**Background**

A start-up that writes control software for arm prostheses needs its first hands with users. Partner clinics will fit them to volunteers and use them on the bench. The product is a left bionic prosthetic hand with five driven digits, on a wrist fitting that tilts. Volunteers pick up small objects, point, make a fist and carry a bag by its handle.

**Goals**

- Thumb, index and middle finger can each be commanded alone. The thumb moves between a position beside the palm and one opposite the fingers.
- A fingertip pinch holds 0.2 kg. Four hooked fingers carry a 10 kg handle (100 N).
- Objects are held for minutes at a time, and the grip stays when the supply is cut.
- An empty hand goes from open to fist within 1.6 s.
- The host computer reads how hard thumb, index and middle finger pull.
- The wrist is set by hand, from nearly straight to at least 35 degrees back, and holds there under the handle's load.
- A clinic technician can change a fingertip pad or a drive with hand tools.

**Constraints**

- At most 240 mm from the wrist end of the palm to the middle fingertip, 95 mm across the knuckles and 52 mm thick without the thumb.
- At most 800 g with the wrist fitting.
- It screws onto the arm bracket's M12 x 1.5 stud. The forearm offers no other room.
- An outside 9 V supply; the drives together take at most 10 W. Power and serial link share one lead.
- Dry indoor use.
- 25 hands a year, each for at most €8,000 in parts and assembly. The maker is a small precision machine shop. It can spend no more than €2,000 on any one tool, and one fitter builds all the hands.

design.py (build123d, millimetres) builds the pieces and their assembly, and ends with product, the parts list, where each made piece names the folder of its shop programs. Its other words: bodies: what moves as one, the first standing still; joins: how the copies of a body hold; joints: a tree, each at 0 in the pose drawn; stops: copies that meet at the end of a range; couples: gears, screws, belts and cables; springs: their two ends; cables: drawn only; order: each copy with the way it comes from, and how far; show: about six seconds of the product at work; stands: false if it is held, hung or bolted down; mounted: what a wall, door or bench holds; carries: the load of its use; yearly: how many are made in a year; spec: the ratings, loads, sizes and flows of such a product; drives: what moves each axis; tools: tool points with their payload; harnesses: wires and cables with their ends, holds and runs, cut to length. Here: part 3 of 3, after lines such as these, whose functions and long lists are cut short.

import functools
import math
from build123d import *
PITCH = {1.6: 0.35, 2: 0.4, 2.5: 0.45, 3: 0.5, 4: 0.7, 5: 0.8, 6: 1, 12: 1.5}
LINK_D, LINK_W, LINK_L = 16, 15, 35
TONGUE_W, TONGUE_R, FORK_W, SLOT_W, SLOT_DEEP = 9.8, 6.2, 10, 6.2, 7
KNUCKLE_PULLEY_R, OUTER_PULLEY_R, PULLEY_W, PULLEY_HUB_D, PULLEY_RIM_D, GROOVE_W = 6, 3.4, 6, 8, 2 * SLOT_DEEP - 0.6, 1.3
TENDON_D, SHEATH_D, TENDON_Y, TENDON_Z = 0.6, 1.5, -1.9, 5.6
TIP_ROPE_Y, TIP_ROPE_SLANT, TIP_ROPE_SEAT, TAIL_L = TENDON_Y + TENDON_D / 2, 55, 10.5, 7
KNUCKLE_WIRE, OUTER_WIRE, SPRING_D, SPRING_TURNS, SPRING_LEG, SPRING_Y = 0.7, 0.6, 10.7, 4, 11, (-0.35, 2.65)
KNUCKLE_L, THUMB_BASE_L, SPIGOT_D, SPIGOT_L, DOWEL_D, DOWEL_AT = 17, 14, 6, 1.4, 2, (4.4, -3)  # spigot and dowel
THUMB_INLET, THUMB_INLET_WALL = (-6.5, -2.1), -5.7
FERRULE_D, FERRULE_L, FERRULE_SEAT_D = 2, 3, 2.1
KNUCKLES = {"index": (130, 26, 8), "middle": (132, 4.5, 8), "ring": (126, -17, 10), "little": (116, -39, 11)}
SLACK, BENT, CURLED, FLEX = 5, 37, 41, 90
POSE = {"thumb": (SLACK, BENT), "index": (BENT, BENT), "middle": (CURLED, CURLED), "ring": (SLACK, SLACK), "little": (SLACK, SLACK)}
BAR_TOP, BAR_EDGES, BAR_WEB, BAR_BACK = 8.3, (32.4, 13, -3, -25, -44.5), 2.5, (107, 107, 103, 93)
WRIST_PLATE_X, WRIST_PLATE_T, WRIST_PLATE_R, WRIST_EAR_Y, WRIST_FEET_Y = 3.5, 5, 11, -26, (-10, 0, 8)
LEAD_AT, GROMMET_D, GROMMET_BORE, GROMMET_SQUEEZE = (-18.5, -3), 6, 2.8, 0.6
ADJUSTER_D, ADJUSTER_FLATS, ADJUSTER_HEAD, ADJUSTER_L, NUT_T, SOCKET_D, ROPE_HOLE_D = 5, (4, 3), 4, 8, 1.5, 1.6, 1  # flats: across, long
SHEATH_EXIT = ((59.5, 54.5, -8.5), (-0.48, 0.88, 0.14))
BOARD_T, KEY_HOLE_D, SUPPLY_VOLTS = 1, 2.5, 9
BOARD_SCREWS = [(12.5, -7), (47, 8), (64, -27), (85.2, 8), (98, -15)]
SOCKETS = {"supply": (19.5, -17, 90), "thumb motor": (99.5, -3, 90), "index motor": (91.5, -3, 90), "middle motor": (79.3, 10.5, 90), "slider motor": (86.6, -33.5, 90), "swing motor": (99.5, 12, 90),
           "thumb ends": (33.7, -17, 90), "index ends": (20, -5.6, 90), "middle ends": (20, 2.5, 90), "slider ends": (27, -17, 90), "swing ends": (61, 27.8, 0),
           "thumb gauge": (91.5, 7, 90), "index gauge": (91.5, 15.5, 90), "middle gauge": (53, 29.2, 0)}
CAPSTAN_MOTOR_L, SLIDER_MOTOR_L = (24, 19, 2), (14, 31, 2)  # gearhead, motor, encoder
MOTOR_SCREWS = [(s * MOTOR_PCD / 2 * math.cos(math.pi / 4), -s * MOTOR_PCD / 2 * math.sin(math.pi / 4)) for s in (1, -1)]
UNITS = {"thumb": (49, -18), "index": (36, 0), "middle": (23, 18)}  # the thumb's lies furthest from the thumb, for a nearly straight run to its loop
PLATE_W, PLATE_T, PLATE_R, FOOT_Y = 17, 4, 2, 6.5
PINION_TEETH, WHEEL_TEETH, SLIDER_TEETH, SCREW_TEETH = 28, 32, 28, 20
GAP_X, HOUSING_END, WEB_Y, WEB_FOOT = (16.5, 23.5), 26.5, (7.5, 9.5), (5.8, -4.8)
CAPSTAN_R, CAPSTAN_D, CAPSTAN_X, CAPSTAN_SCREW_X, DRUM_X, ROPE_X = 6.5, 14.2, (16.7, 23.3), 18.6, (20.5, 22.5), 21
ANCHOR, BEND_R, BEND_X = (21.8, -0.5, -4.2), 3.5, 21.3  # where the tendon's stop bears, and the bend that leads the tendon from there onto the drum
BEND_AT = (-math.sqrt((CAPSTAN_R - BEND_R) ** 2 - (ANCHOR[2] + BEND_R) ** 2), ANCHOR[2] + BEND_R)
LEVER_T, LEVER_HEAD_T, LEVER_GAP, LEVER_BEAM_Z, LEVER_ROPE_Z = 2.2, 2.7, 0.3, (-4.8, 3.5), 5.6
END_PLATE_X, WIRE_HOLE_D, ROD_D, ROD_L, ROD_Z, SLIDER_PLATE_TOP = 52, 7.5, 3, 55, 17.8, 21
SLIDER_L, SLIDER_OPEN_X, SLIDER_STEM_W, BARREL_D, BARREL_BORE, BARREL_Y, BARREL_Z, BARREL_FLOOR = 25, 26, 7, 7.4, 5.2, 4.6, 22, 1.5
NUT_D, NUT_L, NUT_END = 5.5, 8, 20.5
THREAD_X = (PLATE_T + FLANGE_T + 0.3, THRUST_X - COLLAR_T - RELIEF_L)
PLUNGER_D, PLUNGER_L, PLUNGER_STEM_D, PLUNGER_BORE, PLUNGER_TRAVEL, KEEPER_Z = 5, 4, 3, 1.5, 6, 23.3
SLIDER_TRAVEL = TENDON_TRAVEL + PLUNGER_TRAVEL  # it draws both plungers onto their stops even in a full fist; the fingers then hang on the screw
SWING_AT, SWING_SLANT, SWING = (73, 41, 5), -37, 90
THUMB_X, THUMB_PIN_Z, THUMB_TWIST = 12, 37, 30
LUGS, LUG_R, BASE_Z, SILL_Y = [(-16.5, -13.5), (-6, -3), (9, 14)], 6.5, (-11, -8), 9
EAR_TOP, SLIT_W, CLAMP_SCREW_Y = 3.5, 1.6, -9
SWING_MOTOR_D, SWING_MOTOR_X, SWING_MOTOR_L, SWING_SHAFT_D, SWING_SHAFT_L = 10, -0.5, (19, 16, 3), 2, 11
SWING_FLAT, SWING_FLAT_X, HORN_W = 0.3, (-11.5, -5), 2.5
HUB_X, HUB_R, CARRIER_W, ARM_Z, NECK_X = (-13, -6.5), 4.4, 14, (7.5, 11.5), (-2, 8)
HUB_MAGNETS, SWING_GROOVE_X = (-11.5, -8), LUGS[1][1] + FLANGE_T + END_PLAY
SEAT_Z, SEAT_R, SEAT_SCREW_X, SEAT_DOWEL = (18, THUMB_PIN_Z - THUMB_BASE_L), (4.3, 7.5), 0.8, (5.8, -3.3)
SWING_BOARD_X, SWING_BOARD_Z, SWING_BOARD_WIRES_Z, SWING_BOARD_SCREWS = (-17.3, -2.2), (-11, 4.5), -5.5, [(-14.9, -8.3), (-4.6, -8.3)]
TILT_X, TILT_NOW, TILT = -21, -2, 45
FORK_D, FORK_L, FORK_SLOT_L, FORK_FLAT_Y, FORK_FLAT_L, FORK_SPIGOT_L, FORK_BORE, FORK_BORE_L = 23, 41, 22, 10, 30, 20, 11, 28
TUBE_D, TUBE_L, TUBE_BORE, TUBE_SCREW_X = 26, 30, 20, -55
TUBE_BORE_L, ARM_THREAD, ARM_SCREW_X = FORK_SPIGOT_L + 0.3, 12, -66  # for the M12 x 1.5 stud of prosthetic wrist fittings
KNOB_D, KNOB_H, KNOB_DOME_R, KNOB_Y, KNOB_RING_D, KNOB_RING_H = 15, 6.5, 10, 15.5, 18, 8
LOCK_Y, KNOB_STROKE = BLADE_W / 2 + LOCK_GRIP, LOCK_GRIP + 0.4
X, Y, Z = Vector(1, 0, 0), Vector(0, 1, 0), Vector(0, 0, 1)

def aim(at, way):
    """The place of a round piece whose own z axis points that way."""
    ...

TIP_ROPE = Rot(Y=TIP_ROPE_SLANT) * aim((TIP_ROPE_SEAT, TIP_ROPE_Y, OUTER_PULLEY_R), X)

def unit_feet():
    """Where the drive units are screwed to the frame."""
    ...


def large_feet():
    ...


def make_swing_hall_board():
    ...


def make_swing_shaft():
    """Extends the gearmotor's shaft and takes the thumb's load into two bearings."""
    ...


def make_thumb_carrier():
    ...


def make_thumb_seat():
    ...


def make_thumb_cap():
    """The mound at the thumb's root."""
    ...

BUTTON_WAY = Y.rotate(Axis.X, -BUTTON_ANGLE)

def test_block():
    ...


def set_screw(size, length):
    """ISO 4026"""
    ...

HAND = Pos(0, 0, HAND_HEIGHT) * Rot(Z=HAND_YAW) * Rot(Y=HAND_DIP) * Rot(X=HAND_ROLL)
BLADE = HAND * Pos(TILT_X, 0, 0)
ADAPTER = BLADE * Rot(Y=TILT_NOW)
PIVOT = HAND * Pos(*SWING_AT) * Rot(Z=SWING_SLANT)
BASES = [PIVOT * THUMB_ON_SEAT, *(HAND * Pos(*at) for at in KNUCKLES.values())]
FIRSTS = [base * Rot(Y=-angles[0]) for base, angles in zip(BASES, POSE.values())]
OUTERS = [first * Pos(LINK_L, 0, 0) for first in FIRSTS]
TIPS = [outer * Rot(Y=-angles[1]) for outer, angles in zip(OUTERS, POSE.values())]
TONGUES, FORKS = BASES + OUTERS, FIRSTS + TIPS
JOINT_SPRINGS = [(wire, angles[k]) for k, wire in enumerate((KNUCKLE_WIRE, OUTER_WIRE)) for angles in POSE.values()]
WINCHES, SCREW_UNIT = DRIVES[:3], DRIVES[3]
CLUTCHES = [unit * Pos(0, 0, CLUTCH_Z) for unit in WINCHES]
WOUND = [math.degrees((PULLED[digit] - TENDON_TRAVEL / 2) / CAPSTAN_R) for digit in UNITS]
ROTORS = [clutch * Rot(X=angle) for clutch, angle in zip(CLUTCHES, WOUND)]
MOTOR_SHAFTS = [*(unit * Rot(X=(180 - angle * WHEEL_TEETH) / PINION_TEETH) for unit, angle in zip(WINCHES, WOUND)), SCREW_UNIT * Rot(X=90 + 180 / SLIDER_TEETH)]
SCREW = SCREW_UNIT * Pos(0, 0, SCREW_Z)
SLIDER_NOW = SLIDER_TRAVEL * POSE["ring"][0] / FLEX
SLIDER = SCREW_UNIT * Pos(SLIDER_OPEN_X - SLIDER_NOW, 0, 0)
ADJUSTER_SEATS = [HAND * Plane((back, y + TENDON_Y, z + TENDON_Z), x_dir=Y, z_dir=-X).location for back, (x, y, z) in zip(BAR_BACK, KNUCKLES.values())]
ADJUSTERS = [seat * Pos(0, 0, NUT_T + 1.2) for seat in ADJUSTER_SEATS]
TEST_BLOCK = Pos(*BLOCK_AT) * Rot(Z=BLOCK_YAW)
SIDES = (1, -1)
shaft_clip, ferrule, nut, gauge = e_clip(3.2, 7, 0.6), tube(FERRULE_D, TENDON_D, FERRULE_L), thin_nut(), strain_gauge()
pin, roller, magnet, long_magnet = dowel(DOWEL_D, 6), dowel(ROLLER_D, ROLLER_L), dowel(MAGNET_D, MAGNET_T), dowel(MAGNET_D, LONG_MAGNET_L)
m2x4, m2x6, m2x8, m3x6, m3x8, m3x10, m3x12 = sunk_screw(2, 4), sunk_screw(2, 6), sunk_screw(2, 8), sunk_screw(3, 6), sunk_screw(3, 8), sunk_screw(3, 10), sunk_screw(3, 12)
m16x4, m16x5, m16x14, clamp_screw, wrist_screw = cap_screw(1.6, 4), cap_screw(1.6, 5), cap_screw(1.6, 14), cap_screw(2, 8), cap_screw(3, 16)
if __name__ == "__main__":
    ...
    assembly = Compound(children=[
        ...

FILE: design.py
        PIVOT * Pos(sum(LUGS[2]) / 2, CLAMP_SCREW_Y, EAR_TOP) * clamp_screw,  # Clamp screw-1
        PIVOT * make_swing_shaft(),  # Swing shaft-1
        PIVOT * Plane((SWING_GROOVE_X + 0.02, 0, 0), x_dir=-Y, z_dir=X).location * shaft_clip,  # Shaft clip-4
        PIVOT * make_thumb_carrier(),  # Thumb carrier-1
        PIVOT * aim((sum(HUB_X) / 2, SWING_SHAFT_D / 2 - SWING_FLAT + 4, 0), Y) * set_screw(2, 4),  # Carrier screw-1
        *[PIVOT * aim(Vector(x, 0, 0) - way * (HUB_R - 0.1), way) * magnet for x, way in zip(HUB_MAGNETS, (Y, Z))],  # Magnet
        PIVOT * Plane((0, -LUG_R - BOARD_T, 0), x_dir=-X, z_dir=Y).location * make_swing_hall_board(),  # Swing Hall board-1
        *[PIVOT * aim((x, -LUG_R - BOARD_T, z), -Y) * m16x4 for x, z in SWING_BOARD_SCREWS],  # Hall board screw
        PIVOT * make_thumb_seat(),  # Thumb seat-1
        PIVOT * Pos(*SEAT_DOWEL, SEAT_Z[0] - 3.5) * pin,  # Dowel-6
        PIVOT * aim((THUMB_X, 0, SEAT_Z[0]), -Z) * m3x10,  # Seat screw-1
        PIVOT * Pos(SEAT_SCREW_X, 0, SEAT_Z[1]) * m3x10,  # Seat screw-2
        PIVOT * make_thumb_cap(),  # Thumb cap-1
        TEST_BLOCK * test_block(),  # Test block-1
    ])


# The product

def spot(place, *point):
    return [round(v, 3) for v in (place * Pos(*point)).position]


def way(place, *direction):
    return [round(v, 6) for v in ((place * Pos(*direction)).position - place.position).normalized()]


def copies(piece, first, last=None):
    return [f"{piece}-{k}" for k in range(first, (last or first) + 1)]


def nth(piece, k, each=1):
    """The copies of a piece that belong to the k-th of several like assemblies."""
    return copies(piece, each * (k - 1) + 1, each * k)


def made(material, finish, *names):
    return {name: {"folder": name.lower().replace(" ", "_"), "material": material, "finish": finish} for name in names}


def bought(what, *names, **more):
    return {name: {"bought": what, **more} for name in names}


def put(names, place=None, side=None, travel=25):
    step = {"put": [names] if isinstance(names, str) else names}
    return {**step, "from": way(place, side), "travel": travel} if place else step


MOTOR_THREADS = [{"male": False, "d": 2, "pitch": PITCH[2], "from": [0, *at], "to": [3.5, *at]} for at in MOTOR_SCREWS]
CAPSTAN_MOTOR = "brushed DC gear motor 13 x 19, 9 V 1 W, 491:1 head with ball-raced output, magnetic encoder"
SLIDER_MOTOR = "brushed DC gear motor 13 x 31, 9 V 2.7 W, 16:1 head, 750 rpm unloaded, 100-line encoder"
SWING_MOTOR = "brushed DC gear motor 10 x 16, 9 V 0.4 W, 1024:1 head, 16.6 rpm unloaded, 10-line encoder"
SPRING_PIECES = {(KNUCKLE_WIRE, SLACK): "Return spring", (KNUCKLE_WIRE, BENT): "Flexed return spring", (KNUCKLE_WIRE, CURLED): "Middle return spring",
                 (OUTER_WIRE, SLACK): "Outer spring", (OUTER_WIRE, BENT): "Flexed outer spring", (OUTER_WIRE, CURLED): "Middle outer spring"}
PIECES = {
    **made("aluminium 7075-T6", "polished aluminium", "Knuckle", "Thumb base", "First link", "Tip link"),
    **made("aluminium 7075-T6", "aluminium", "Frame", "Knuckle bar", "Wrist plate", "Wrist disc", "Pillar", "Tie bar", "Lead clamp", "Gear plate", "Pinion bridge", "Gear wheel", "Slider gear", "Capstan", "Capstan housing", "Force cantilever", "Screw plate", "End plate", "Slider", "Spacer", "Thumb seat", "Knob ring"),
    **made("aluminium 7075-T6", "#202022 anodised aluminium", "Swing bracket", "Thumb carrier"),
    **made("aluminium 6061-T6", "#7a4a22 anodised aluminium", "Adapter tube", "Adapter button"),
    **made("aluminium 7075-T6", "#7a4a22 anodised aluminium", "Tilt fork", "Tilt blade"),
    **made("alloy steel 42CrMo4", "blackened steel", "Tilt lock"),
    **made("free-cutting steel 11SMnPb30", "blackened steel", "Knob"),
    **made("PA12", "#dcdad4 plastic", "Palm cover", "Back cover", "Thumb cap"),
    **made("PA12", "#c9a070 plastic", "Tip core"),
    **made("silicone", "#c4ab8c translucent rubber", "Plain sleeve"),
    **made("silicone", "#7d776c translucent rubber", "Index sleeve", "Thumb sleeve"),
    **made("stainless steel 420", "blackened steel", "Joint pin"),
    **made("stainless steel 303", "stainless steel", "Lead screw", "Swing shaft"),
    **made("tool steel O1", "steel", "Clutch ring", "Clutch input", "Clutch cam"),
    **made("phosphor bronze", "bronze", "Bush", "Slider nut"),
    **made("brass C360", "brass", "Adjuster", "Plunger"),
    **made("stainless steel 303", "stainless steel", "Motor pinion", "Screw pinion"),
    **made("acetal (POM)", "black plastic", "Knuckle pulley", "Outer pulley"),
    **made("spring steel", "steel", *SPRING_PIECES.values(), "Clutch spring", "Differential spring", "Knob spring"),
    **made("FR4", "green", "Controller", "Gear Hall board", "Slider Hall board", "Swing Hall board"),
    **bought("grasp test block", "Test block", material="ABS", finish="#dcdad4 plastic", grams=22, prop=True),
    **bought(CAPSTAN_MOTOR, "Capstan motor", finish="steel", grams=34, threads=MOTOR_THREADS),
    **bought(CAPSTAN_MOTOR, "Capstan motor shaft", finish="steel", grams=1),
    **bought(SLIDER_MOTOR, "Slider motor", finish="steel", grams=35, threads=MOTOR_THREADS),
    **bought(SLIDER_MOTOR, "Slider motor shaft", finish="steel", grams=1),
    **bought(SWING_MOTOR, "Swing motor", finish="blackened steel", grams=18),
    **bought(SWING_MOTOR, "Swing motor shaft", finish="steel", grams=0.4),
    **bought("flanged ball bearing MF63ZZ 3x6x2.5", "Small bearing inner", "Small bearing outer", finish="steel", grams=0.15),
    **bought("flanged ball bearing MF83 3x8x2.5", "Input bearing inner", "Input bearing outer", finish="steel", grams=0.3),
    **bought("thrust ball bearing F3-6M 3x6x3.5", "Thrust bearing inner", "Thrust bearing outer", finish="steel", grams=0.16),
    **bought("flanged ball bearing MF84ZZ 4x8x3", "Large bearing inner", "Large bearing outer", finish="steel", grams=0.3),
    **bought("flanged ball bearing MF85ZZ 5x8x2.5", "Pinion bearing inner", "Pinion bearing outer", finish="steel", grams=0.2),
    **bought("bearing roller 2.5 x 4, 100Cr6", "Roller", finish="steel", grams=0.15),
    **bought("crimp stop sleeve for 0.6 mm wire rope", "Ferrule", finish="copper", material="copper", grams=0.08),
    **bought("foil strain gauge, full bridge, 1000 ohm", "Strain gauge", finish="#c07818 plastic", grams=0.02),
    **bought("cable grommet with bend relief, 6 mm hole", "Grommet", finish="black rubber", material="rubber", grams=0.4),
    **bought("open grommet, 7.5 mm hole, 4 mm panel", "Plate grommet", finish="black rubber", material="rubber", grams=0.1),
    **bought("self-adhesive screw cap 7.5", "Large screw cap", finish="#dcdad4 plastic", material="PVC", grams=0.04),
    **bought("self-adhesive screw cap 5.5", "Small screw cap", finish="#dcdad4 plastic", material="PVC", grams=0.02),
    **bought("hardened ground shaft 3 x 55, h6", "Guide rod", finish="steel", grams=3),
    **bought("washer 2.2 x 6 x 0.5", "Keeper washer", finish="steel", material="steel", grams=0.1),
    **bought("MAGNET 2x1", "Magnet"),
    **bought("MAGNET 2x5", "Long magnet"),
    **bought("ISO2338 2x6", "Dowel", "Keeper pin"),
    **bought("DIN6799 3.2", "Shaft clip"),
    **bought("ISO4035 M3", "Lock nut"),
    **bought("ISO10642 M2x4", "Joint screw", finish="blackened steel"),
    **bought("ISO10642 M2x6", "Unit screw", "Motor screw"),
    **bought("ISO10642 M2x8", "Palm screw", "Back screw", finish="stainless steel"),
    **bought("ISO10642 M3x6", "Tie screw"),
    **bought("ISO10642 M3x8", "Frame screw"),
    **bought("ISO10642 M3x10", "Seat screw"),
    **bought("ISO10642 M3x12", "Knuckle screw"),
    **bought("ISO4762 M1.6x4", "Hall board screw"),
    **bought("ISO4762 M1.6x5", "Cantilever screw"),
    **bought("ISO4762 M1.6x14", "Ring screw", "Spacer screw"),
    **bought("ISO4762 M2x8", "Clamp screw", "Lead clamp screw"),
    **bought("ISO4762 M3x16", "Wrist screw"),
    **bought("ISO7045 M2x5", "Controller screw", "Keeper screw"),
    **bought("ISO7380 M4x6", "Tube screw", finish="blackened steel"),
    **bought("ISO7380 M5x12", "Tilt screw", finish="blackened steel"),
    **bought("TAPPING 2.2x16", "Tip screw"),
    **bought("ISO4026 M2x3", "Set screw"),
    **bought("ISO4026 M2x4", "Carrier screw"),
    **bought("ISO4026 M2.5x5", "Capstan screw"),
    **bought("ISO4026 M4x6", "Arm screw"),
}


def thread(male, size, start, end):
    return {"male": male, "d": size, "pitch": PITCH[size], "from": list(start), "to": list(end)}


PIECES["Adjuster"]["threads"] = [thread(True, 3, (0, 0, -1), (0, 0, -ADJUSTER_L))]
PIECES["Knuckle bar"]["threads"] = [thread(False, 3, (back, y + TENDON_Y, z + TENDON_Z), (x - KNUCKLE_L, y + TENDON_Y, z + TENDON_Z)) for back, (x, y, z) in zip(BAR_BACK, KNUCKLES.values())]
PIECES["Adapter tube"]["threads"] = [thread(False, ARM_THREAD, (-FORK_L - TUBE_L, 0, 0), (-FORK_L - TUBE_BORE_L, 0, 0))]
PIECES["Lead screw"]["threads"] = [thread(True, 4, *((x, 0, 0) for x in THREAD_X))]
PIECES["Slider nut"]["threads"] = [thread(False, 4, (0, 0, 0), (0, 0, NUT_L))]

BASE_NAMES = ["Thumb base-1", *copies("Knuckle", 1, 4)]
SLEEVE_NAMES = ["Thumb sleeve-1", "Index sleeve-1", *copies("Plain sleeve", 1, 3)]
SPRING_NAMES = [f"{SPRING_PIECES[spring]}-{JOINT_SPRINGS[:k + 1].count(spring)}" for k, spring in enumerate(JOINT_SPRINGS)]

bodies = {
    "adapter": ["Adapter tube-1", "Tilt fork-1", "Tube screw-1", "Arm screw-1", "Adapter button-1", "Knob ring-1", "Knob spring-1"],
    "knob": ["Knob-1", "Tilt lock-1", "Tilt screw-1"],
    "palm": ["Tilt blade-1", "Wrist disc-1", "Wrist plate-1", *copies("Wrist screw", 1, 4), "Grommet-1", "Lead clamp-1", *copies("Lead clamp screw", 1, 2), "Frame-1", "Knuckle bar-1", "Pillar-1", "Tie bar-1", *copies("Tie screw", 1, 2), *copies("Unit screw", 1, len(unit_feet())),
             *copies("Frame screw", 1, len(large_feet())), "Controller-1", *copies("Controller screw", 1, len(BOARD_SCREWS)), "Palm cover-1", "Back cover-1", *copies("Palm screw", 1, 2), "Large screw cap-1", "Small screw cap-1", *copies("Back screw", 1, 4),
             *copies("Knuckle screw", 1, 4), *copies("Adjuster", 1, 4), *copies("Lock nut", 1, 4), *copies("Motor screw", 1, 8), *copies("Small bearing outer", 1, 2), *copies("Input bearing outer", 1, 6), "Thrust bearing outer-1", *copies("Large bearing outer", 1, 8),
             "Screw plate-1", "End plate-1", "Plate grommet-1", "Slider motor-1", "Guide rod-1", "Slider Hall board-1", "Swing bracket-1", "Swing motor-1", "Clamp screw-1", "Swing Hall board-1", *copies("Hall board screw", 1, 2)],
    "thumb carrier": ["Thumb carrier-1", "Swing shaft-1", "Swing motor shaft-1", "Shaft clip-4", "Carrier screw-1", *nth("Large bearing inner", 4, 2), "Magnet-2", "Magnet-3", "Thumb seat-1", "Dowel-6", *copies("Seat screw", 1, 2), "Thumb cap-1"],
    "slider gear": ["Slider motor shaft-1", "Slider gear-1", "Set screw-4"],
    "lead screw": ["Lead screw-1", "Screw pinion-1", "Set screw-5", *copies("Small bearing inner", 1, 2), "Thrust bearing inner-1"],
    "slider": ["Slider-1", "Slider nut-1", *copies("Differential spring", 1, 2), "Keeper washer-1", "Keeper screw-1", "Magnet-1"],
    "test block": ["Test block-1"],
}
joins = [["Adapter button-1", "Tilt fork-1", "glue"],
         ["Knob ring-1", "Tilt fork-1", "press"], ["Plate grommet-1", "End plate-1", "snap"], ["Large screw cap-1", "Palm cover-1", "glue"], ["Small screw cap-1", "Palm cover-1", "glue"],
         ["Guide rod-1", "Screw plate-1", "glue"], ["Slider Hall board-1", "Screw plate-1", "glue"], ["Magnet-1", "Slider-1", "glue"], ["Slider nut-1", "Slider-1", "press"],
         ["Magnet-2", "Thumb carrier-1", "glue"], ["Magnet-3", "Thumb carrier-1", "glue"], ["Swing motor-1", "Swing bracket-1", "clamp"], ["Dowel-6", "Thumb carrier-1", "glue"], ["Thumb cap-1", "Thumb seat-1", "glue"]]

joints = [
    {"name": "test block", "type": "slide", "on": "adapter", "moves": "test block", "at": spot(TEST_BLOCK, 0, 0, 0), "axis": way(TEST_BLOCK, -Y), "range": [0, 70], "loose": True},
    {"name": "knob", "type": "slide", "on": "adapter", "moves": "knob", "at": spot(ADAPTER, 0, 0, 0), "axis": way(ADAPTER, -Y), "range": [0, KNOB_STROKE]},
    {"name": "adapter tilt", "type": "hinge", "on": "adapter", "moves": "palm", "at": spot(BLADE, 0, 0, 0), "axis": way(BLADE, Y), "range": [0, TILT + TILT_NOW], "after": {"knob": KNOB_STROKE},
     "holds_by": ["Tilt lock-1", "Tilt blade-1"]},  # it tilts as far the other way
    {"name": "thumb swing", "type": "hinge", "on": "palm", "moves": "thumb carrier", "at": spot(PIVOT, sum(HUB_X) / 2, 0, 0), "axis": way(PIVOT, X), "range": [-SWING, 0], "after": {"adapter tilt": 40}},
    {"name": "slider", "type": "slide", "on": "palm", "moves": "slider", "at": spot(SLIDER, SLIDER_L / 2, 0, ROD_Z), "axis": way(SLIDER, -X), "range": [-SLIDER_NOW, SLIDER_TRAVEL - SLIDER_NOW], "after": {"adapter tilt": 40}},
    {"name": "lead screw", "type": "hinge", "on": "palm", "moves": "lead screw", "at": spot(SCREW, PLATE_T, 0, 0), "axis": way(SCREW, X)},
    {"name": "slider gear", "type": "hinge", "on": "palm", "moves": "slider gear", "at": spot(SCREW_UNIT, PLATE_T, 0, 0), "axis": way(SCREW_UNIT, X)},
]
couples = [{"follows": "lead screw", "drive": "slider", "ratio": 360 / PITCH[4], "between": ["Lead screw-1", "Slider nut-1"]},
           {"follows": "slider gear", "drive": "lead screw", "ratio": -SCREW_TEETH / SLIDER_TEETH, "between": ["Slider gear-1", "Screw pinion-1"]}]
# Tendon pull, rated and peak. Capstans: 0.3 and 0.45 N m at the gearhead, 32:28, 90 %, on 6.5 mm; each sheath passes on a share, by its bends (300, 90 and 190 degrees, friction 0.07).
# Slider: 35 and 81 mN m at the gearhead, on a greased screw and guide rod.
CAPSTAN_PULL, SLIDER_PULL, SHEATH_SHARE = (47, 71), (53, 123), {"thumb": 0.69, "index": 0.9, "middle": 0.79}
drives = [{"joint": "thumb swing", "by": ["Swing motor-1", "Swing motor shaft-1"], "rated": 0.1, "peak": 0.2, "speed": 90},
          {"joint": "slider", "by": ["Slider motor-1", "Slider motor shaft-1"], "rated": SLIDER_PULL[0], "peak": SLIDER_PULL[1], "speed": 10.5, "brake": True}]  # no brake: the screw locks itself
stops = [*({"joint": "thumb swing", "at": at, "between": ["Thumb carrier-1", "Swing bracket-1"]} for at in (-SWING, 0)),
         {"joint": "knob", "at": 0, "between": ["Tilt screw-1", "Tilt fork-1"]}, {"joint": "knob", "at": KNOB_STROKE, "between": ["Knob-1", "Knob ring-1"]}]
springs = [{"copy": "Knob spring-1", "from": ["adapter", spot(ADAPTER, 0, LOCK_Y, 0)], "to": ["knob", spot(ADAPTER, 0, KNOB_Y, 0)]}]
cables, order = [], []

# Digits
for k, (digit, angles) in enumerate(POSE.items(), 1):
    root, first, tip = "thumb carrier" if digit == "thumb" else "palm", f"{digit} first link", f"{digit} tip"
    bodies[root] += [BASE_NAMES[k - 1], f"Dowel-{k}"]
    bodies[first] = [f"First link-{k}"]
    bodies[tip] = [f"Tip link-{k}", f"Tip core-{k}", SLEEVE_NAMES[k - 1], f"Tip screw-{k}", f"Ferrule-{k}"]  # all ferrules are crimped on their tendons
    joins += [[f"Dowel-{k}", BASE_NAMES[k - 1], "glue"], [SLEEVE_NAMES[k - 1], f"Tip core-{k}", "overmould"]]
    order.append({"group": f"{digit} pad", "steps": [put(f"Tip core-{k}"), {**put(SLEEVE_NAMES[k - 1]), "in_place": "poured"}]})
    order.append({"group": tip, "steps": [put(f"Tip link-{k}"), put(f"@{digit} pad", TIPS[k - 1], X), put(f"Tip screw-{k}", TIPS[k - 1], -X, 35)]})
    steps = [put(BASE_NAMES[k - 1]), put(f"Dowel-{k}", BASES[k - 1], -X)]
    for j, name, parent, child, tongue, fork, wheel in ((k, f"{digit} knuckle", root, first, BASE_NAMES[k - 1], f"First link-{k}", f"Knuckle pulley-{k}"),
                                                        (k + 5, f"{digit} outer joint", first, tip, f"First link-{k}", f"Tip link-{k}", f"Outer pulley-{k}")):
        near, far, (wire, angle), spring = TONGUES[j - 1], FORKS[j - 1], JOINT_SPRINGS[j - 1], SPRING_NAMES[j - 1]
        bodies[parent] += [*nth("Bush", j, 2), wheel, spring]  # the pulley turns freely on the pin
        bodies[child] += [f"Joint pin-{j}", *nth("Joint screw", j, 2)]
        joins += [[bush_copy, tongue, "press"] for bush_copy in nth("Bush", j, 2)]
        joints.append({"name": name, "type": "hinge", "on": parent, "moves": child, "at": spot(near, 0, 0, 0), "axis": way(near, -Y), "range": [-angle, FLEX - angle], "after": {"adapter tilt": 40, **({} if digit == "thumb" else {"thumb swing": -SWING})}})
        stops.append({"joint": name, "at": -angle, "between": [fork, tongue]})
        springs.append({"copy": spring, "from": [parent, spot(near, -SPRING_LEG, SPRING_Y[0], (wire - SPRING_D) / 2)], "to": [child, spot(far, SPRING_LEG, SPRING_Y[1], (wire - SPRING_D) / 2)]})
        order.append({"group": f"{name} pulley", "steps": [put(wheel), put(spring, near, Y)]})
        steps += [put(f"Bush-{2 * j - 1}", near, Y), put(f"Bush-{2 * j}", near, -Y), put(f"@{name} pulley", near, X), put(fork if j == k else f"@{tip}", far, X), put(f"Joint pin-{j}", far, -Y),
                  put(f"Joint screw-{2 * j - 1}", far, Y), put(f"Joint screw-{2 * j}", far, -Y)]
    order.append({"group": digit, "steps": steps})
    if digit in UNITS:
        share = (FLEX - angles[1]) / (FLEX - angles[0])  # the tendon fixes only the sum of both joints' travel; springs and the object share it out
        rated, peak = (round(pull * SHEATH_SHARE[digit] * KNUCKLE_PULLEY_R / 1000, 2) for pull in CAPSTAN_PULL)
        couples += [{"follows": f"{digit} outer joint", "drive": f"{digit} knuckle", "ratio": share, "cable": True},
                    {"follows": f"{digit} capstan", "drive": f"{digit} knuckle", "ratio": (KNUCKLE_PULLEY_R + share * OUTER_PULLEY_R) / CAPSTAN_R, "cable": True}]
        drives.append({"joint": f"{digit} knuckle", "by": [f"Capstan motor-{k}", f"Capstan motor shaft-{k}"], "rated": rated, "peak": peak, "speed": 90, "brake": True})  # the brake is the roller clutch
    else:
        # The mean over the stroke: a free finger shuts in TENDON_TRAVEL, and its plunger takes the rest
        couples += [{"follows": f"{digit} {joint}", "drive": "slider", "ratio": FLEX / SLIDER_TRAVEL, "cable": True} for joint in ("knuckle", "outer joint")]

# Differential: a finger that is blocked draws its plunger into the slider, while the other goes on closing
for k, (digit, side) in enumerate(zip(("ring", "little"), SIDES), 1):
    name, seat = f"{digit} plunger", spot(SLIDER, PLUNGER_L, side * BARREL_Y, BARREL_Z)
    bodies[name] = [f"Plunger-{k}", f"Ferrule-{k + 8}"]
    joints.append({"name": name, "type": "slide", "on": "slider", "moves": name, "at": seat, "axis": way(SLIDER, X), "range": [0, PLUNGER_TRAVEL]})
    stops += [{"joint": name, "at": at, "between": [f"Plunger-{k}", stop]} for at, stop in ((0, "Keeper washer-1"), (PLUNGER_TRAVEL, "Slider-1"))]
    springs.append({"copy": f"Differential spring-{k}", "from": [name, seat], "to": ["slider", spot(SLIDER, SLIDER_L - BARREL_FLOOR, side * BARREL_Y, BARREL_Z)]})

# Capstan units
for k, digit in enumerate(UNITS, 1):
    unit, clutch, rotor = WINCHES[k - 1], CLUTCHES[k - 1], ROTORS[k - 1]
    bodies["palm"] += [*(f"{piece}-{k}" for piece in ("Gear plate", "Pinion bridge", "Pinion bearing outer", "Capstan motor", "Clutch ring", "Capstan housing", "Force cantilever", "Strain gauge", "Gear Hall board")),
                       *(name for piece in ("Ring screw", "Keeper pin", "Cantilever screw", "Spacer", "Spacer screw") for name in nth(piece, k, 2))]
    bodies[f"{digit} pinion"] = [f"Capstan motor shaft-{k}", f"Motor pinion-{k}", f"Pinion bearing inner-{k}"]
    bodies[f"{digit} capstan"] = [*(f"{piece}-{k}" for piece in ("Capstan", "Capstan screw", "Clutch cam", "Clutch input", "Gear wheel", "Long magnet", "Shaft clip")), f"Set screw-{k}", f"Ferrule-{k + 5}",
                                  *nth("Roller", k, 4), *nth("Clutch spring", k, 2), *nth("Input bearing inner", k, 2), *nth("Large bearing inner", k, 2)]
    joins += [[f"Long magnet-{k}", f"Gear wheel-{k}", "glue"], [f"Strain gauge-{k}", f"Force cantilever-{k}", "glue"], [f"Shaft clip-{k}", f"Clutch cam-{k}", "snap"],
              [f"Pinion bearing inner-{k}", f"Motor pinion-{k}", "glue"], [f"Pinion bearing outer-{k}", f"Pinion bridge-{k}", "glue"], *([keeper, f"Capstan housing-{k}", "glue"] for keeper in nth("Keeper pin", k, 2))]
    joints += [{"name": f"{digit} capstan", "type": "hinge", "on": "palm", "moves": f"{digit} capstan", "at": spot(clutch, ROPE_X, 0, 0), "axis": way(unit, X)},
               {"name": f"{digit} pinion", "type": "hinge", "on": "palm", "moves": f"{digit} pinion", "at": spot(unit, PLATE_T, 0, 0), "axis": way(unit, X)}]
    couples.append({"follows": f"{digit} pinion", "drive": f"{digit} capstan", "ratio": -WHEEL_TEETH / PINION_TEETH, "between": [f"Motor pinion-{k}", f"Gear wheel-{k}"]})
    order.append({"group": f"{digit} gear plate", "steps": [
        put(f"Gear plate-{k}"),
        put([f"Input bearing inner-{2 * k - 1}", f"Input bearing outer-{2 * k - 1}"], unit, -X), put([f"Input bearing inner-{2 * k}", f"Input bearing outer-{2 * k}"], unit, X),
        put(f"Clutch input-{k}", unit, X)]})
    order.append({"group": f"{digit} drive", "steps": [
        put(f"Capstan housing-{k}"),
        put([f"Large bearing inner-{2 * k - 1}", f"Large bearing outer-{2 * k - 1}"], unit, -X), put([f"Large bearing inner-{2 * k}", f"Large bearing outer-{2 * k}"], unit, X),
        put(f"@{digit} capstan", unit, -Y), put(f"Clutch cam-{k}", unit, -X), put(f"Shaft clip-{k}", unit, Z), put(f"Capstan screw-{k}", rotor, -Y), put(nth("Keeper pin", k, 2), unit, X),
        put(f"Clutch ring-{k}", unit, -X), put(nth("Roller", k, 4), unit, -X), put(nth("Clutch spring", k, 2), unit, -X),
        put(f"@{digit} gear plate", unit, -X), put(nth("Ring screw", k, 2), unit, -X, 30),
        put([f"Capstan motor-{k}", f"Capstan motor shaft-{k}"], unit, X, 45), put(nth("Motor screw", k, 2), unit, -X),
        put(f"Motor pinion-{k}", unit, -X), put(f"Gear wheel-{k}", unit, -X), put(f"Set screw-{k}", rotor, Z), put(f"Long magnet-{k}", unit, -X),
        put(f"Pinion bridge-{k}", unit, -X), put([f"Pinion bearing inner-{k}", f"Pinion bearing outer-{k}"], unit, -X),
        put(nth("Spacer", k, 2), unit, -X), put(f"Gear Hall board-{k}", unit, -X), put(nth("Spacer screw", k, 2), unit, -X),
        put(f"Force cantilever-{k}", unit, Y), put(nth("Cantilever screw", k, 2), unit, Y), put(f"Strain gauge-{k}", unit, Y)]})
    order.insert(-1, {"group": f"{digit} capstan", "steps": [put(f"Capstan-{k}"), put(f"Ferrule-{k + 5}", rotor, Y)]})

# Bearing rings are set with retaining compound
for size, shafts, seats in (("Input", copies("Clutch input", 1, 3), sorted(2 * copies("Gear plate", 1, 3))),
                            ("Large", [*copies("Clutch cam", 1, 3), "Swing shaft-1"], [*sorted(2 * copies("Capstan housing", 1, 3)), "Swing bracket-1", "Swing bracket-1"])):
    for k, seat in enumerate(seats):
        joins += [[f"{size} bearing inner-{k + 1}", shafts[k // 2], "glue"], [f"{size} bearing outer-{k + 1}", seat, "glue"]]
# The lead screw's journals slide in their bearings, so that all of its thrust goes to the thrust bearing
joins += [["Small bearing outer-1", "Screw plate-1", "glue"], ["Small bearing outer-2", "End plate-1", "glue"], ["Shaft clip-4", "Swing shaft-1", "snap"]]

# Each tendon comes with its drive's ferrule crimped on. Its bare end is threaded through sheath and digit, drawn taut, and gets its second ferrule outside the tip link. There its tail is trimmed at the crimp and sealed with epoxy.
# Grease holds the clutch's rollers and springs until it is shut, and screws in joints, gears, capstans, carrier and adapter get threadlocker
order += [
    {"group": "slider", "steps": [put("Slider-1"), put("Slider nut-1", SLIDER, X), put("Magnet-1", SLIDER, Y), put(copies("Differential spring", 1, 2), SLIDER, -X), put(copies("Plunger", 1, 2), SLIDER, -X), put(copies("Ferrule", 9, 10), SLIDER, -X),
                                  put("Keeper washer-1", SLIDER, -X), put("Keeper screw-1", SLIDER, -X), put("Lead screw-1", SLIDER, X, 50)]},
    {"group": "end plate", "steps": [put("End plate-1"), put("Plate grommet-1", HAND, X), put(["Small bearing inner-2", "Small bearing outer-2"], HAND, X)]},
    {"group": "slider drive", "steps": [
        put("Screw plate-1"), put(["Small bearing inner-1", "Small bearing outer-1"], HAND, X), put("Guide rod-1", HAND, X), put("@slider", HAND, X, 70), put(["Thrust bearing inner-1", "Thrust bearing outer-1"], HAND, X),
        put(["Slider motor-1", "Slider motor shaft-1"], HAND, X, 70), put(nth("Motor screw", 4, 2), HAND, -X), put("Slider Hall board-1", HAND, X, 60), put("@end plate", HAND, X),
        put("Screw pinion-1", HAND, -X), put("Set screw-5", SCREW, Z), put("Slider gear-1", HAND, -X), put("Set screw-4", MOTOR_SHAFTS[3], Z)]},
    {"group": "thumb carrier", "steps": [put("Thumb carrier-1"), put("Magnet-2", PIVOT, -Y), put("Magnet-3", PIVOT, -Z), put("Dowel-6", PIVOT, Z)]},
    {"group": "swing drive", "steps": [
        put("Swing bracket-1"), put(["Large bearing inner-7", "Large bearing outer-7"], PIVOT, -X), put(["Large bearing inner-8", "Large bearing outer-8"], PIVOT, X), put("@thumb carrier", PIVOT, Z),
        put("Swing shaft-1", PIVOT, -X), put("Shaft clip-4", PIVOT, Y), put(["Swing motor-1", "Swing motor shaft-1"], PIVOT, X, 30), put("Clamp screw-1", PIVOT, Z), put("Carrier screw-1", PIVOT, Y),
        put("Swing Hall board-1", PIVOT, -Y), put(copies("Hall board screw", 1, 2), PIVOT, -Y)]},
    *({"group": f"adjuster {k}", "steps": [put(f"Adjuster-{k}"), put(f"Lock nut-{k}", seat, -Z)]} for k, seat in enumerate(ADJUSTER_SEATS, 1)),
    {"group": "fingers", "steps": [put("Knuckle bar-1"), *(step for k, finger in enumerate(KNUCKLES, 1) for step in (put(f"@{finger}", HAND, X), put(f"Knuckle screw-{k}", HAND, -X, 35), put(f"@adjuster {k}", HAND, -X)))]},
    {"group": "wrist", "steps": [put("Wrist plate-1"), put("Wrist disc-1", HAND, -X), put("Tilt blade-1", HAND, -X), put(copies("Wrist screw", 1, 4), HAND, X)]},
    {"group": "seated thumb", "steps": [put("Thumb seat-1"), put("Seat screw-2", PIVOT, Z), put("Thumb cap-1", PIVOT, Z), put("@thumb", PIVOT, Z), put("Seat screw-1", PIVOT, -Z)]},
    {"group": "hand", "steps": [
        put("Frame-1"),
        *(step for k, drive in ((3, "middle"), (2, "index"), (1, "thumb"), (4, "slider")) for step in (put(f"@{drive} drive", HAND, Z, 45), put(copies("Unit screw", 2 * k - 1, 2 * k + 2 * (k == 4)), HAND, -Z))),
        put("@swing drive", HAND, Z, 45), put(copies("Frame screw", 5, 6), HAND, -Z),
        put("Frame screw-7", HAND, -Z), put("Controller-1", HAND, -Z), put(copies("Controller screw", 1, len(BOARD_SCREWS)), HAND, -Z),  # the leads are plugged now, while both ends of the palm are open
        put("@fingers", HAND, Z, 45), put(copies("Frame screw", 1, 4), HAND, -Z), *(put(f"Ferrule-{k}", tip * TIP_ROPE, Z, TAIL_L) for k, tip in enumerate(TIPS[1:], 2)),
        put("@wrist", HAND, Z, 45), put(copies("Frame screw", 8, 10), HAND, -Z), put("Grommet-1", HAND, Z), put("Lead clamp-1", HAND, Z), put(copies("Lead clamp screw", 1, 2), HAND, Z),
        put("Pillar-1", HAND, Z, 45), put("Tie bar-1", HAND, Z), put(copies("Tie screw", 1, 2), HAND, Z),
        put("Back cover-1", HAND, -Z), put(copies("Back screw", 1, 4), HAND, -Z), put("Palm cover-1", HAND, Z, 45), put(copies("Palm screw", 1, 2), HAND, Z), put(["Large screw cap-1", "Small screw cap-1"], HAND, Z),
        put("@seated thumb", PIVOT, Z), put("Ferrule-1", TIPS[0] * TIP_ROPE, Z, TAIL_L)]},
    put("Adapter tube-1"), put("Arm screw-1", ADAPTER, -Y), put("Tilt fork-1", ADAPTER, X), put("Tube screw-1", ADAPTER, Y), put("Adapter button-1", ADAPTER, BUTTON_WAY), put("Knob ring-1", ADAPTER, Y),
    put("@hand", HAND, -Z), put("Knob spring-1", ADAPTER, Y), put("Knob-1", ADAPTER, Y, 35), put("Tilt lock-1", ADAPTER, -Y), put("Tilt screw-1", ADAPTER, -Y), put("Test block-1", TEST_BLOCK, -Y, 70),
]

# Tendons are nylon-coated 7 x 19 stainless rope, in wound steel sheaths with a PTFE liner.
# The thumb's sheath is one length: it crosses the palm, passes under the swing bracket, leaves the back cover and loops round to the thumb's base.


def via(body, place, point, direction):
    return [body, spot(place, *point), way(place, *direction)]


def round_pulley(body, place, radius, start):
    """The tendon's turn round a pulley, from start degrees before its palm side."""
    count = (start + 360) // 60
    return [via(body, place * Rot(Y=60 * k - start), (0, TENDON_Y + TENDON_D * (k / count - 0.5), radius + 0.1), X) for k in range(count)]


def round_capstan(digit, place, wound):
    """The tendon from its stop in the capstan, round the bend and the drum, to where it leaves at the top."""
    body, rotor = f"{digit} capstan", place * Rot(X=wound)
    wrap = 360 + wound + math.degrees(math.atan2(-BEND_AT[0], BEND_AT[1]))
    count = round(wrap / 45)
    drum = [via(body, place * Rot(X=wrap * (1 - k / count)), (max(ANCHOR[0] - (ANCHOR[0] - ROPE_X) * k / 7, ROPE_X), 0, CAPSTAN_R + 0.1), Y) for k in range(count - 1)]
    return [via(body, rotor, ANCHOR, -Y), via(body, rotor, (ANCHOR[0], BEND_AT[0], ANCHOR[2]), -Y), *drum, via("palm", place, (ROPE_X, 0, CAPSTAN_R + 0.1), Y)]


SHEATH_WAYS = {
    "thumb": [((67, 20, 2.5), (-0.19, 0.84, -0.51)), ((63.5, 39.5, -7.5), (-0.11, 0.97, -0.29)), SHEATH_EXIT, ((38.5, 66.5, 7.5), (-0.66, -0.23, 0.81)), ((36, 47.5, 30.5), (0.56, -0.72, 0.5))],
    "index": [((69, 24, 13), (1, 0, 0))],
    "middle": [((55, 41.3, 14.5), (1, 0, 0.05)), ((63.2, 37.4, 15), (0.64, -0.77, 0.03)), ((87, 9, 14.5), (0.64, -0.77, -0.05))],
    "ring": [], "little": [],
}
for k, digit in enumerate(POSE):
    root, first, tip = "thumb carrier" if digit == "thumb" else "palm", f"{digit} first link", f"{digit} tip"
    if digit in UNITS:
        rope = [*round_capstan(digit, CLUTCHES[k], WOUND[k]), via("palm", CLUTCHES[k], (ROPE_X, WEB_Y[1], LEVER_ROPE_Z), Y)]
        sheath = [via("palm", CLUTCHES[k], (ROPE_X, WEB_Y[1] + LEVER_HEAD_T - 0.3, LEVER_ROPE_Z), Y)]
    else:
        y = BARREL_Y if digit == "ring" else -BARREL_Y
        rope = [via(f"{digit} plunger", SLIDER, (PLUNGER_L, y, BARREL_Z), X), via("slider", SLIDER, (SLIDER_L, y, BARREL_Z), X)]
        sheath = [via("palm", SCREW_UNIT, (END_PLATE_X + PLATE_T - 1, y, BARREL_Z), X)]
    sheath += [via("palm", HAND, *point) for point in SHEATH_WAYS[digit]]
    if digit == "thumb":
        sheath.append(via(root, BASES[k], (*THUMB_INLET, 1 - LINK_D / 2), Z))
        inlet = round_pulley(root, BASES[k], KNUCKLE_PULLEY_R, 60)
    else:
        sheath.append(via("palm", ADJUSTERS[k - 1], (0, 0, ADJUSTER_HEAD - 1), -Z))
        inlet = [via(root, BASES[k], (-SLOT_DEEP, TENDON_Y, TENDON_Z), X), *round_pulley(root, BASES[k], KNUCKLE_PULLEY_R, 0)]
    rope += [*sheath, *inlet, via(first, FIRSTS[k], (0, TIP_ROPE_Y, KNUCKLE_PULLEY_R + 0.1), X), via(first, FIRSTS[k], (LINK_L - SLOT_DEEP, TENDON_Y, OUTER_PULLEY_R + 0.5), X),
             *round_pulley(first, OUTERS[k], OUTER_PULLEY_R, 0), *(via(tip, TIPS[k] * Rot(Y=turn), (0, TIP_ROPE_Y, OUTER_PULLEY_R + 0.1), X) for turn in (0, TIP_ROPE_SLANT)),
             *(via(tip, TIPS[k] * TIP_ROPE, (0, 0, along), Z) for along in (0, FERRULE_L))]
    cables += [{"d": TENDON_D, "finish": "steel", "through": rope}, {"d": SHEATH_D, "finish": "blackened steel", "through": sheath}]


# Wiring. All of it but the supply lead stays in the palm: only tendons cross the digits' joints.

def socket_nets(name):
    """What the pins of one of the controller's sockets carry."""
    if name == "supply":
        return ["+9V_IN", "GND", "TXD", "RXD"]
    axis, kind = name.split()
    signals = {"motor": ["M1", "M2", "GND", "+5V", "B", "A"], "ends": ["+5V", "GND", "OPEN", "CLOSED"], "gauge": ["+5V", "GND", "SP", "SN"]}[kind]
    return [signal if signal in ("+5V", "GND") else f"{axis.upper()}_{signal}" for signal in signals]


def own_lead(copy, place, point, out, row, pitch):
    return {"on": copy, "by": "lead", "at": spot(place, *point), "out": way(place, out), "row": way(place, row), "pitch": pitch}


def pads(copy, place, out):
    return {"board": copy, "ref": "J1", "by": "solder", "out": way(place, out)}


# For each socket: the lead's other end, its free length and the points that it is led through
CAPSTAN_MOTOR_END, GAUGE_TABS = (PLATE_T + sum(CAPSTAN_MOTOR_L), 0, 3.5), (sum(GAP_X) / 2, WEB_Y[1] + LEVER_T + 0.2, -2.5)
MOTOR_LEADS = [own_lead(f"Capstan motor-{k}", place, CAPSTAN_MOTOR_END, X, Y, 0.8) for k, place in enumerate(WINCHES, 1)]
GAUGE_LEADS = [own_lead(f"Strain gauge-{k}", place, GAUGE_TABS, Y, X, 0.8) for k, place in enumerate(CLUTCHES, 1)]
HALL_LEADS = [pads(f"Gear Hall board-{k}", HAND, -X) for k in (1, 2, 3)]
LEADS = {
    "thumb motor": (MOTOR_LEADS[0], 30, [(103, -13, -3), (100.5, -6, -4)]),
    "index motor": (MOTOR_LEADS[1], 18, []),
    "middle motor": (MOTOR_LEADS[2], 21, [(77.5, 14.5, -4)]),
    "slider motor": (own_lead("Slider motor-1", SCREW_UNIT, (PLATE_T + sum(SLIDER_MOTOR_L), 0, 0.6), X, Y, 0.7), 25, [(81, -35, -5)]),
    "swing motor": (own_lead("Swing motor-1", PIVOT, (SWING_MOTOR_X + sum(SWING_MOTOR_L) - 1.5, 0, 0.3 - SWING_MOTOR_D / 2), -Z, Y, 0.7), 19, []),
    "thumb ends": (HALL_LEADS[0], 21, []),
    "index ends": (HALL_LEADS[1], 22, []),
    "middle ends": (HALL_LEADS[2], 38, [(7.5, 16, -0.5), (11, 12.5, -7), (14.5, 7, -6), (18, 4.5, -6)]),
    "slider ends": (pads("Slider Hall board-1", HAND, Y), 26, []),
    "swing ends": (pads("Swing Hall board-1", PIVOT, -Y), 25, [(60.8, 34, -2)]),
    "thumb gauge": (GAUGE_LEADS[0], 43, [(73, -1, 3), (86, 5, 0.5)]),
    "index gauge": (GAUGE_LEADS[1], 58, [(61, 16.5, 3), (73, 14, 1.5), (86, 13, -1)]),
    "middle gauge": (GAUGE_LEADS[2], 29, [(45, 33.5, 2), (49.5, 29.5, -3.5)]),
}
WIRE_COLOURS = {"motor": ["orange", "brown", "black", "red", "green", "yellow"], "ends": ["red", "black", "white", "blue"], "gauge": ["red", "black", "green", "white"]}
MOTOR_AMPS = {"thumb": 0.2, "index": 0.2, "middle": 0.2, "slider": 0.4, "swing": 0.1}
harnesses = []
for name, (end, length, points) in LEADS.items():
    axis, kind = name.split()
    wires = []
    for pin, (net, colour) in enumerate(zip(socket_nets(name), WIRE_COLOURS[kind]), 1):
        nets = f"{net}>{net.split('_')[1]}" if kind == "ends" and pin > 2 else net
        winding = kind == "motor" and pin < 3
        wires.append([nets, f"plug.{pin}", f"unit.{pin}", f"AWG{28 if winding and axis == 'slider' else 32} PTFE {colour}", MOTOR_AMPS[axis] if winding else 0.01])
    harnesses.append({"name": f"{name.capitalize()} lead", "after": "Controller screw-1", "wires": wires,
                      "ends": {"plug": {"board": "Controller-1", "ref": f"J{list(SOCKETS).index(name) + 1}", "keyed": "by its length and a numbered sleeve"}, "unit": end},
                      "runs": [["unit", length, *(spot(HAND, *point) for point in points), "plug"]]})
harnesses.append({
    "name": "Supply lead", "after": "Grommet-1",
    "ends": {"plug": {"board": "Controller-1", "ref": "J1", "fitted_in_place": True}, "host": {"by": "open", "at": spot(HAND, -76, -54, 45), "out": way(HAND, 1, 0.3, -0.95)}},
    "holds": {"grommet": {"by": "Grommet-1", "at": spot(HAND, WRIST_PLATE_X, *LEAD_AT), "along": way(HAND, -X)}},
    "runs": [["plug", 22, "grommet"], {"via": ["grommet", 111, *(spot(HAND, *point) for point in ((-14, -27, -1), (-28, -42, 6), (-44, -45, 15))), "host"], "cover": "braid"}],
    "wires": [[net, f"plug.{pin}", f"host.{pin}", f"AWG24 PTFE {colour}", amps] for pin, (net, colour, amps) in enumerate(zip(socket_nets("supply"), ("red", "black", "green", "white"), (1.3, 1.3, 0.01, 0.01)), 1)]})


def grasp(thumb, index, middle, pair):
    """Joint values for these angles of the digits, counted from straight."""
    return {"thumb knuckle": thumb - POSE["thumb"][0], "index knuckle": index - POSE["index"][0], "middle knuckle": middle - POSE["middle"][0], "slider": SLIDER_TRAVEL * pair / FLEX - SLIDER_NOW}


product = {
    "name": "Tendon-driven prosthetic hand, left",
    "yearly": 25,
    "pieces": PIECES,
    "bodies": bodies,
    "joins": joins,
    "joints": joints,
    "stops": stops,
    "couples": couples,
    "springs": springs,
    "drives": drives,
    # Rails: 9 V, 2 A from an outside supply, by the supply lead (4 x AWG24, with RS-232) and a 2 A fuse; 5 V, 0.15 A from the controller's regulator, behind a 0.375 A fuse;
    #   the motor rail, 9 V and 1.1 A with all five motors at their rating, through a MOSFET that the master switches.
    # Motors: thumb, index and middle 0.2 A, slider 0.4 A, swing under 0.1 A. Each has a DRV8870 bridge (3.6 A peak) with a current shunt, and a six-wire lead
    #   (AWG32, 0.56 A; the slider's winding AWG28, 1.3 A; JST SH, 1 A a pin) that also brings its encoder to a microcontroller.
    #   The bridges themselves chop at the gearheads' peak torque: 0.32 A for the capstans, 0.91 A for the slider, 0.08 A for the swing, whose motor has a 2.2 mH choke in series.
    #   By the shunts' readings the microcontroller keeps all five motors together within 1.1 A, so that one reaches its peak only while others rest.
    # Sensors: five Hall boards with two end switches each, to port pins; three gauge bridges, to INA333 amplifiers. Each has a four-wire lead.
    #   Each axis homes on its open switch and counts encoder steps from a stored offset.
    # Stop: the supply's switch, or the master, cuts the motor rail. Clutches and lead screw need no current and keep the grip, with the opposed thumb on its stop.
    "cables": cables,
    "harnesses": harnesses,
    "order": order,
    "stands": False,
    "mounted": ["Adapter tube-1"],
    "tools": [{"on": "Index sleeve-1", "at": spot(TIPS[1], 42, 0, 11), "payload_kg": 0.2}],
    "carries": [{"on": copies("First link", 2, 5), "newtons": 100, "way": way(HAND, X)}],  # a 10 kg handle in the hooked fingers: 73 N a tendon, 0.47 N m a clutch
    "spec": {"grams": 640 + 85, "volts": SUPPLY_VOLTS, "watts": 10, "mates": [["Adapter tube-1", "M12x1.5"]]},
    "show": [
        {"move": {**grasp(0, 0, 0, 0), "thumb swing": -10}, "seconds": 0.8},
        {"move": {"thumb swing": -45, "knob": KNOB_STROKE}, "seconds": 0.6},
        {"move": {"adapter tilt": 40, "thumb swing": -SWING}, "seconds": 0.8},
        {"move": {"knob": 0}, "seconds": 0.2},
        {"move": grasp(0, 80, 80, 80), "seconds": 1.8},
        {"move": grasp(35, 0, 80, 80), "seconds": 0.9},
        {"move": grasp(0, 0, 0, 0), "seconds": 1.8},
        {"move": {"knob": KNOB_STROKE}, "seconds": 0.2},
        {"move": {"adapter tilt": 0, "thumb swing": -45}, "seconds": 0.8},
        {"move": {"thumb swing": -10, "knob": 0}, "seconds": 0.6},
        {"move": {**grasp(SLACK, BENT, CURLED, SLACK), "thumb swing": 0}, "seconds": 0.8},
    ],
}
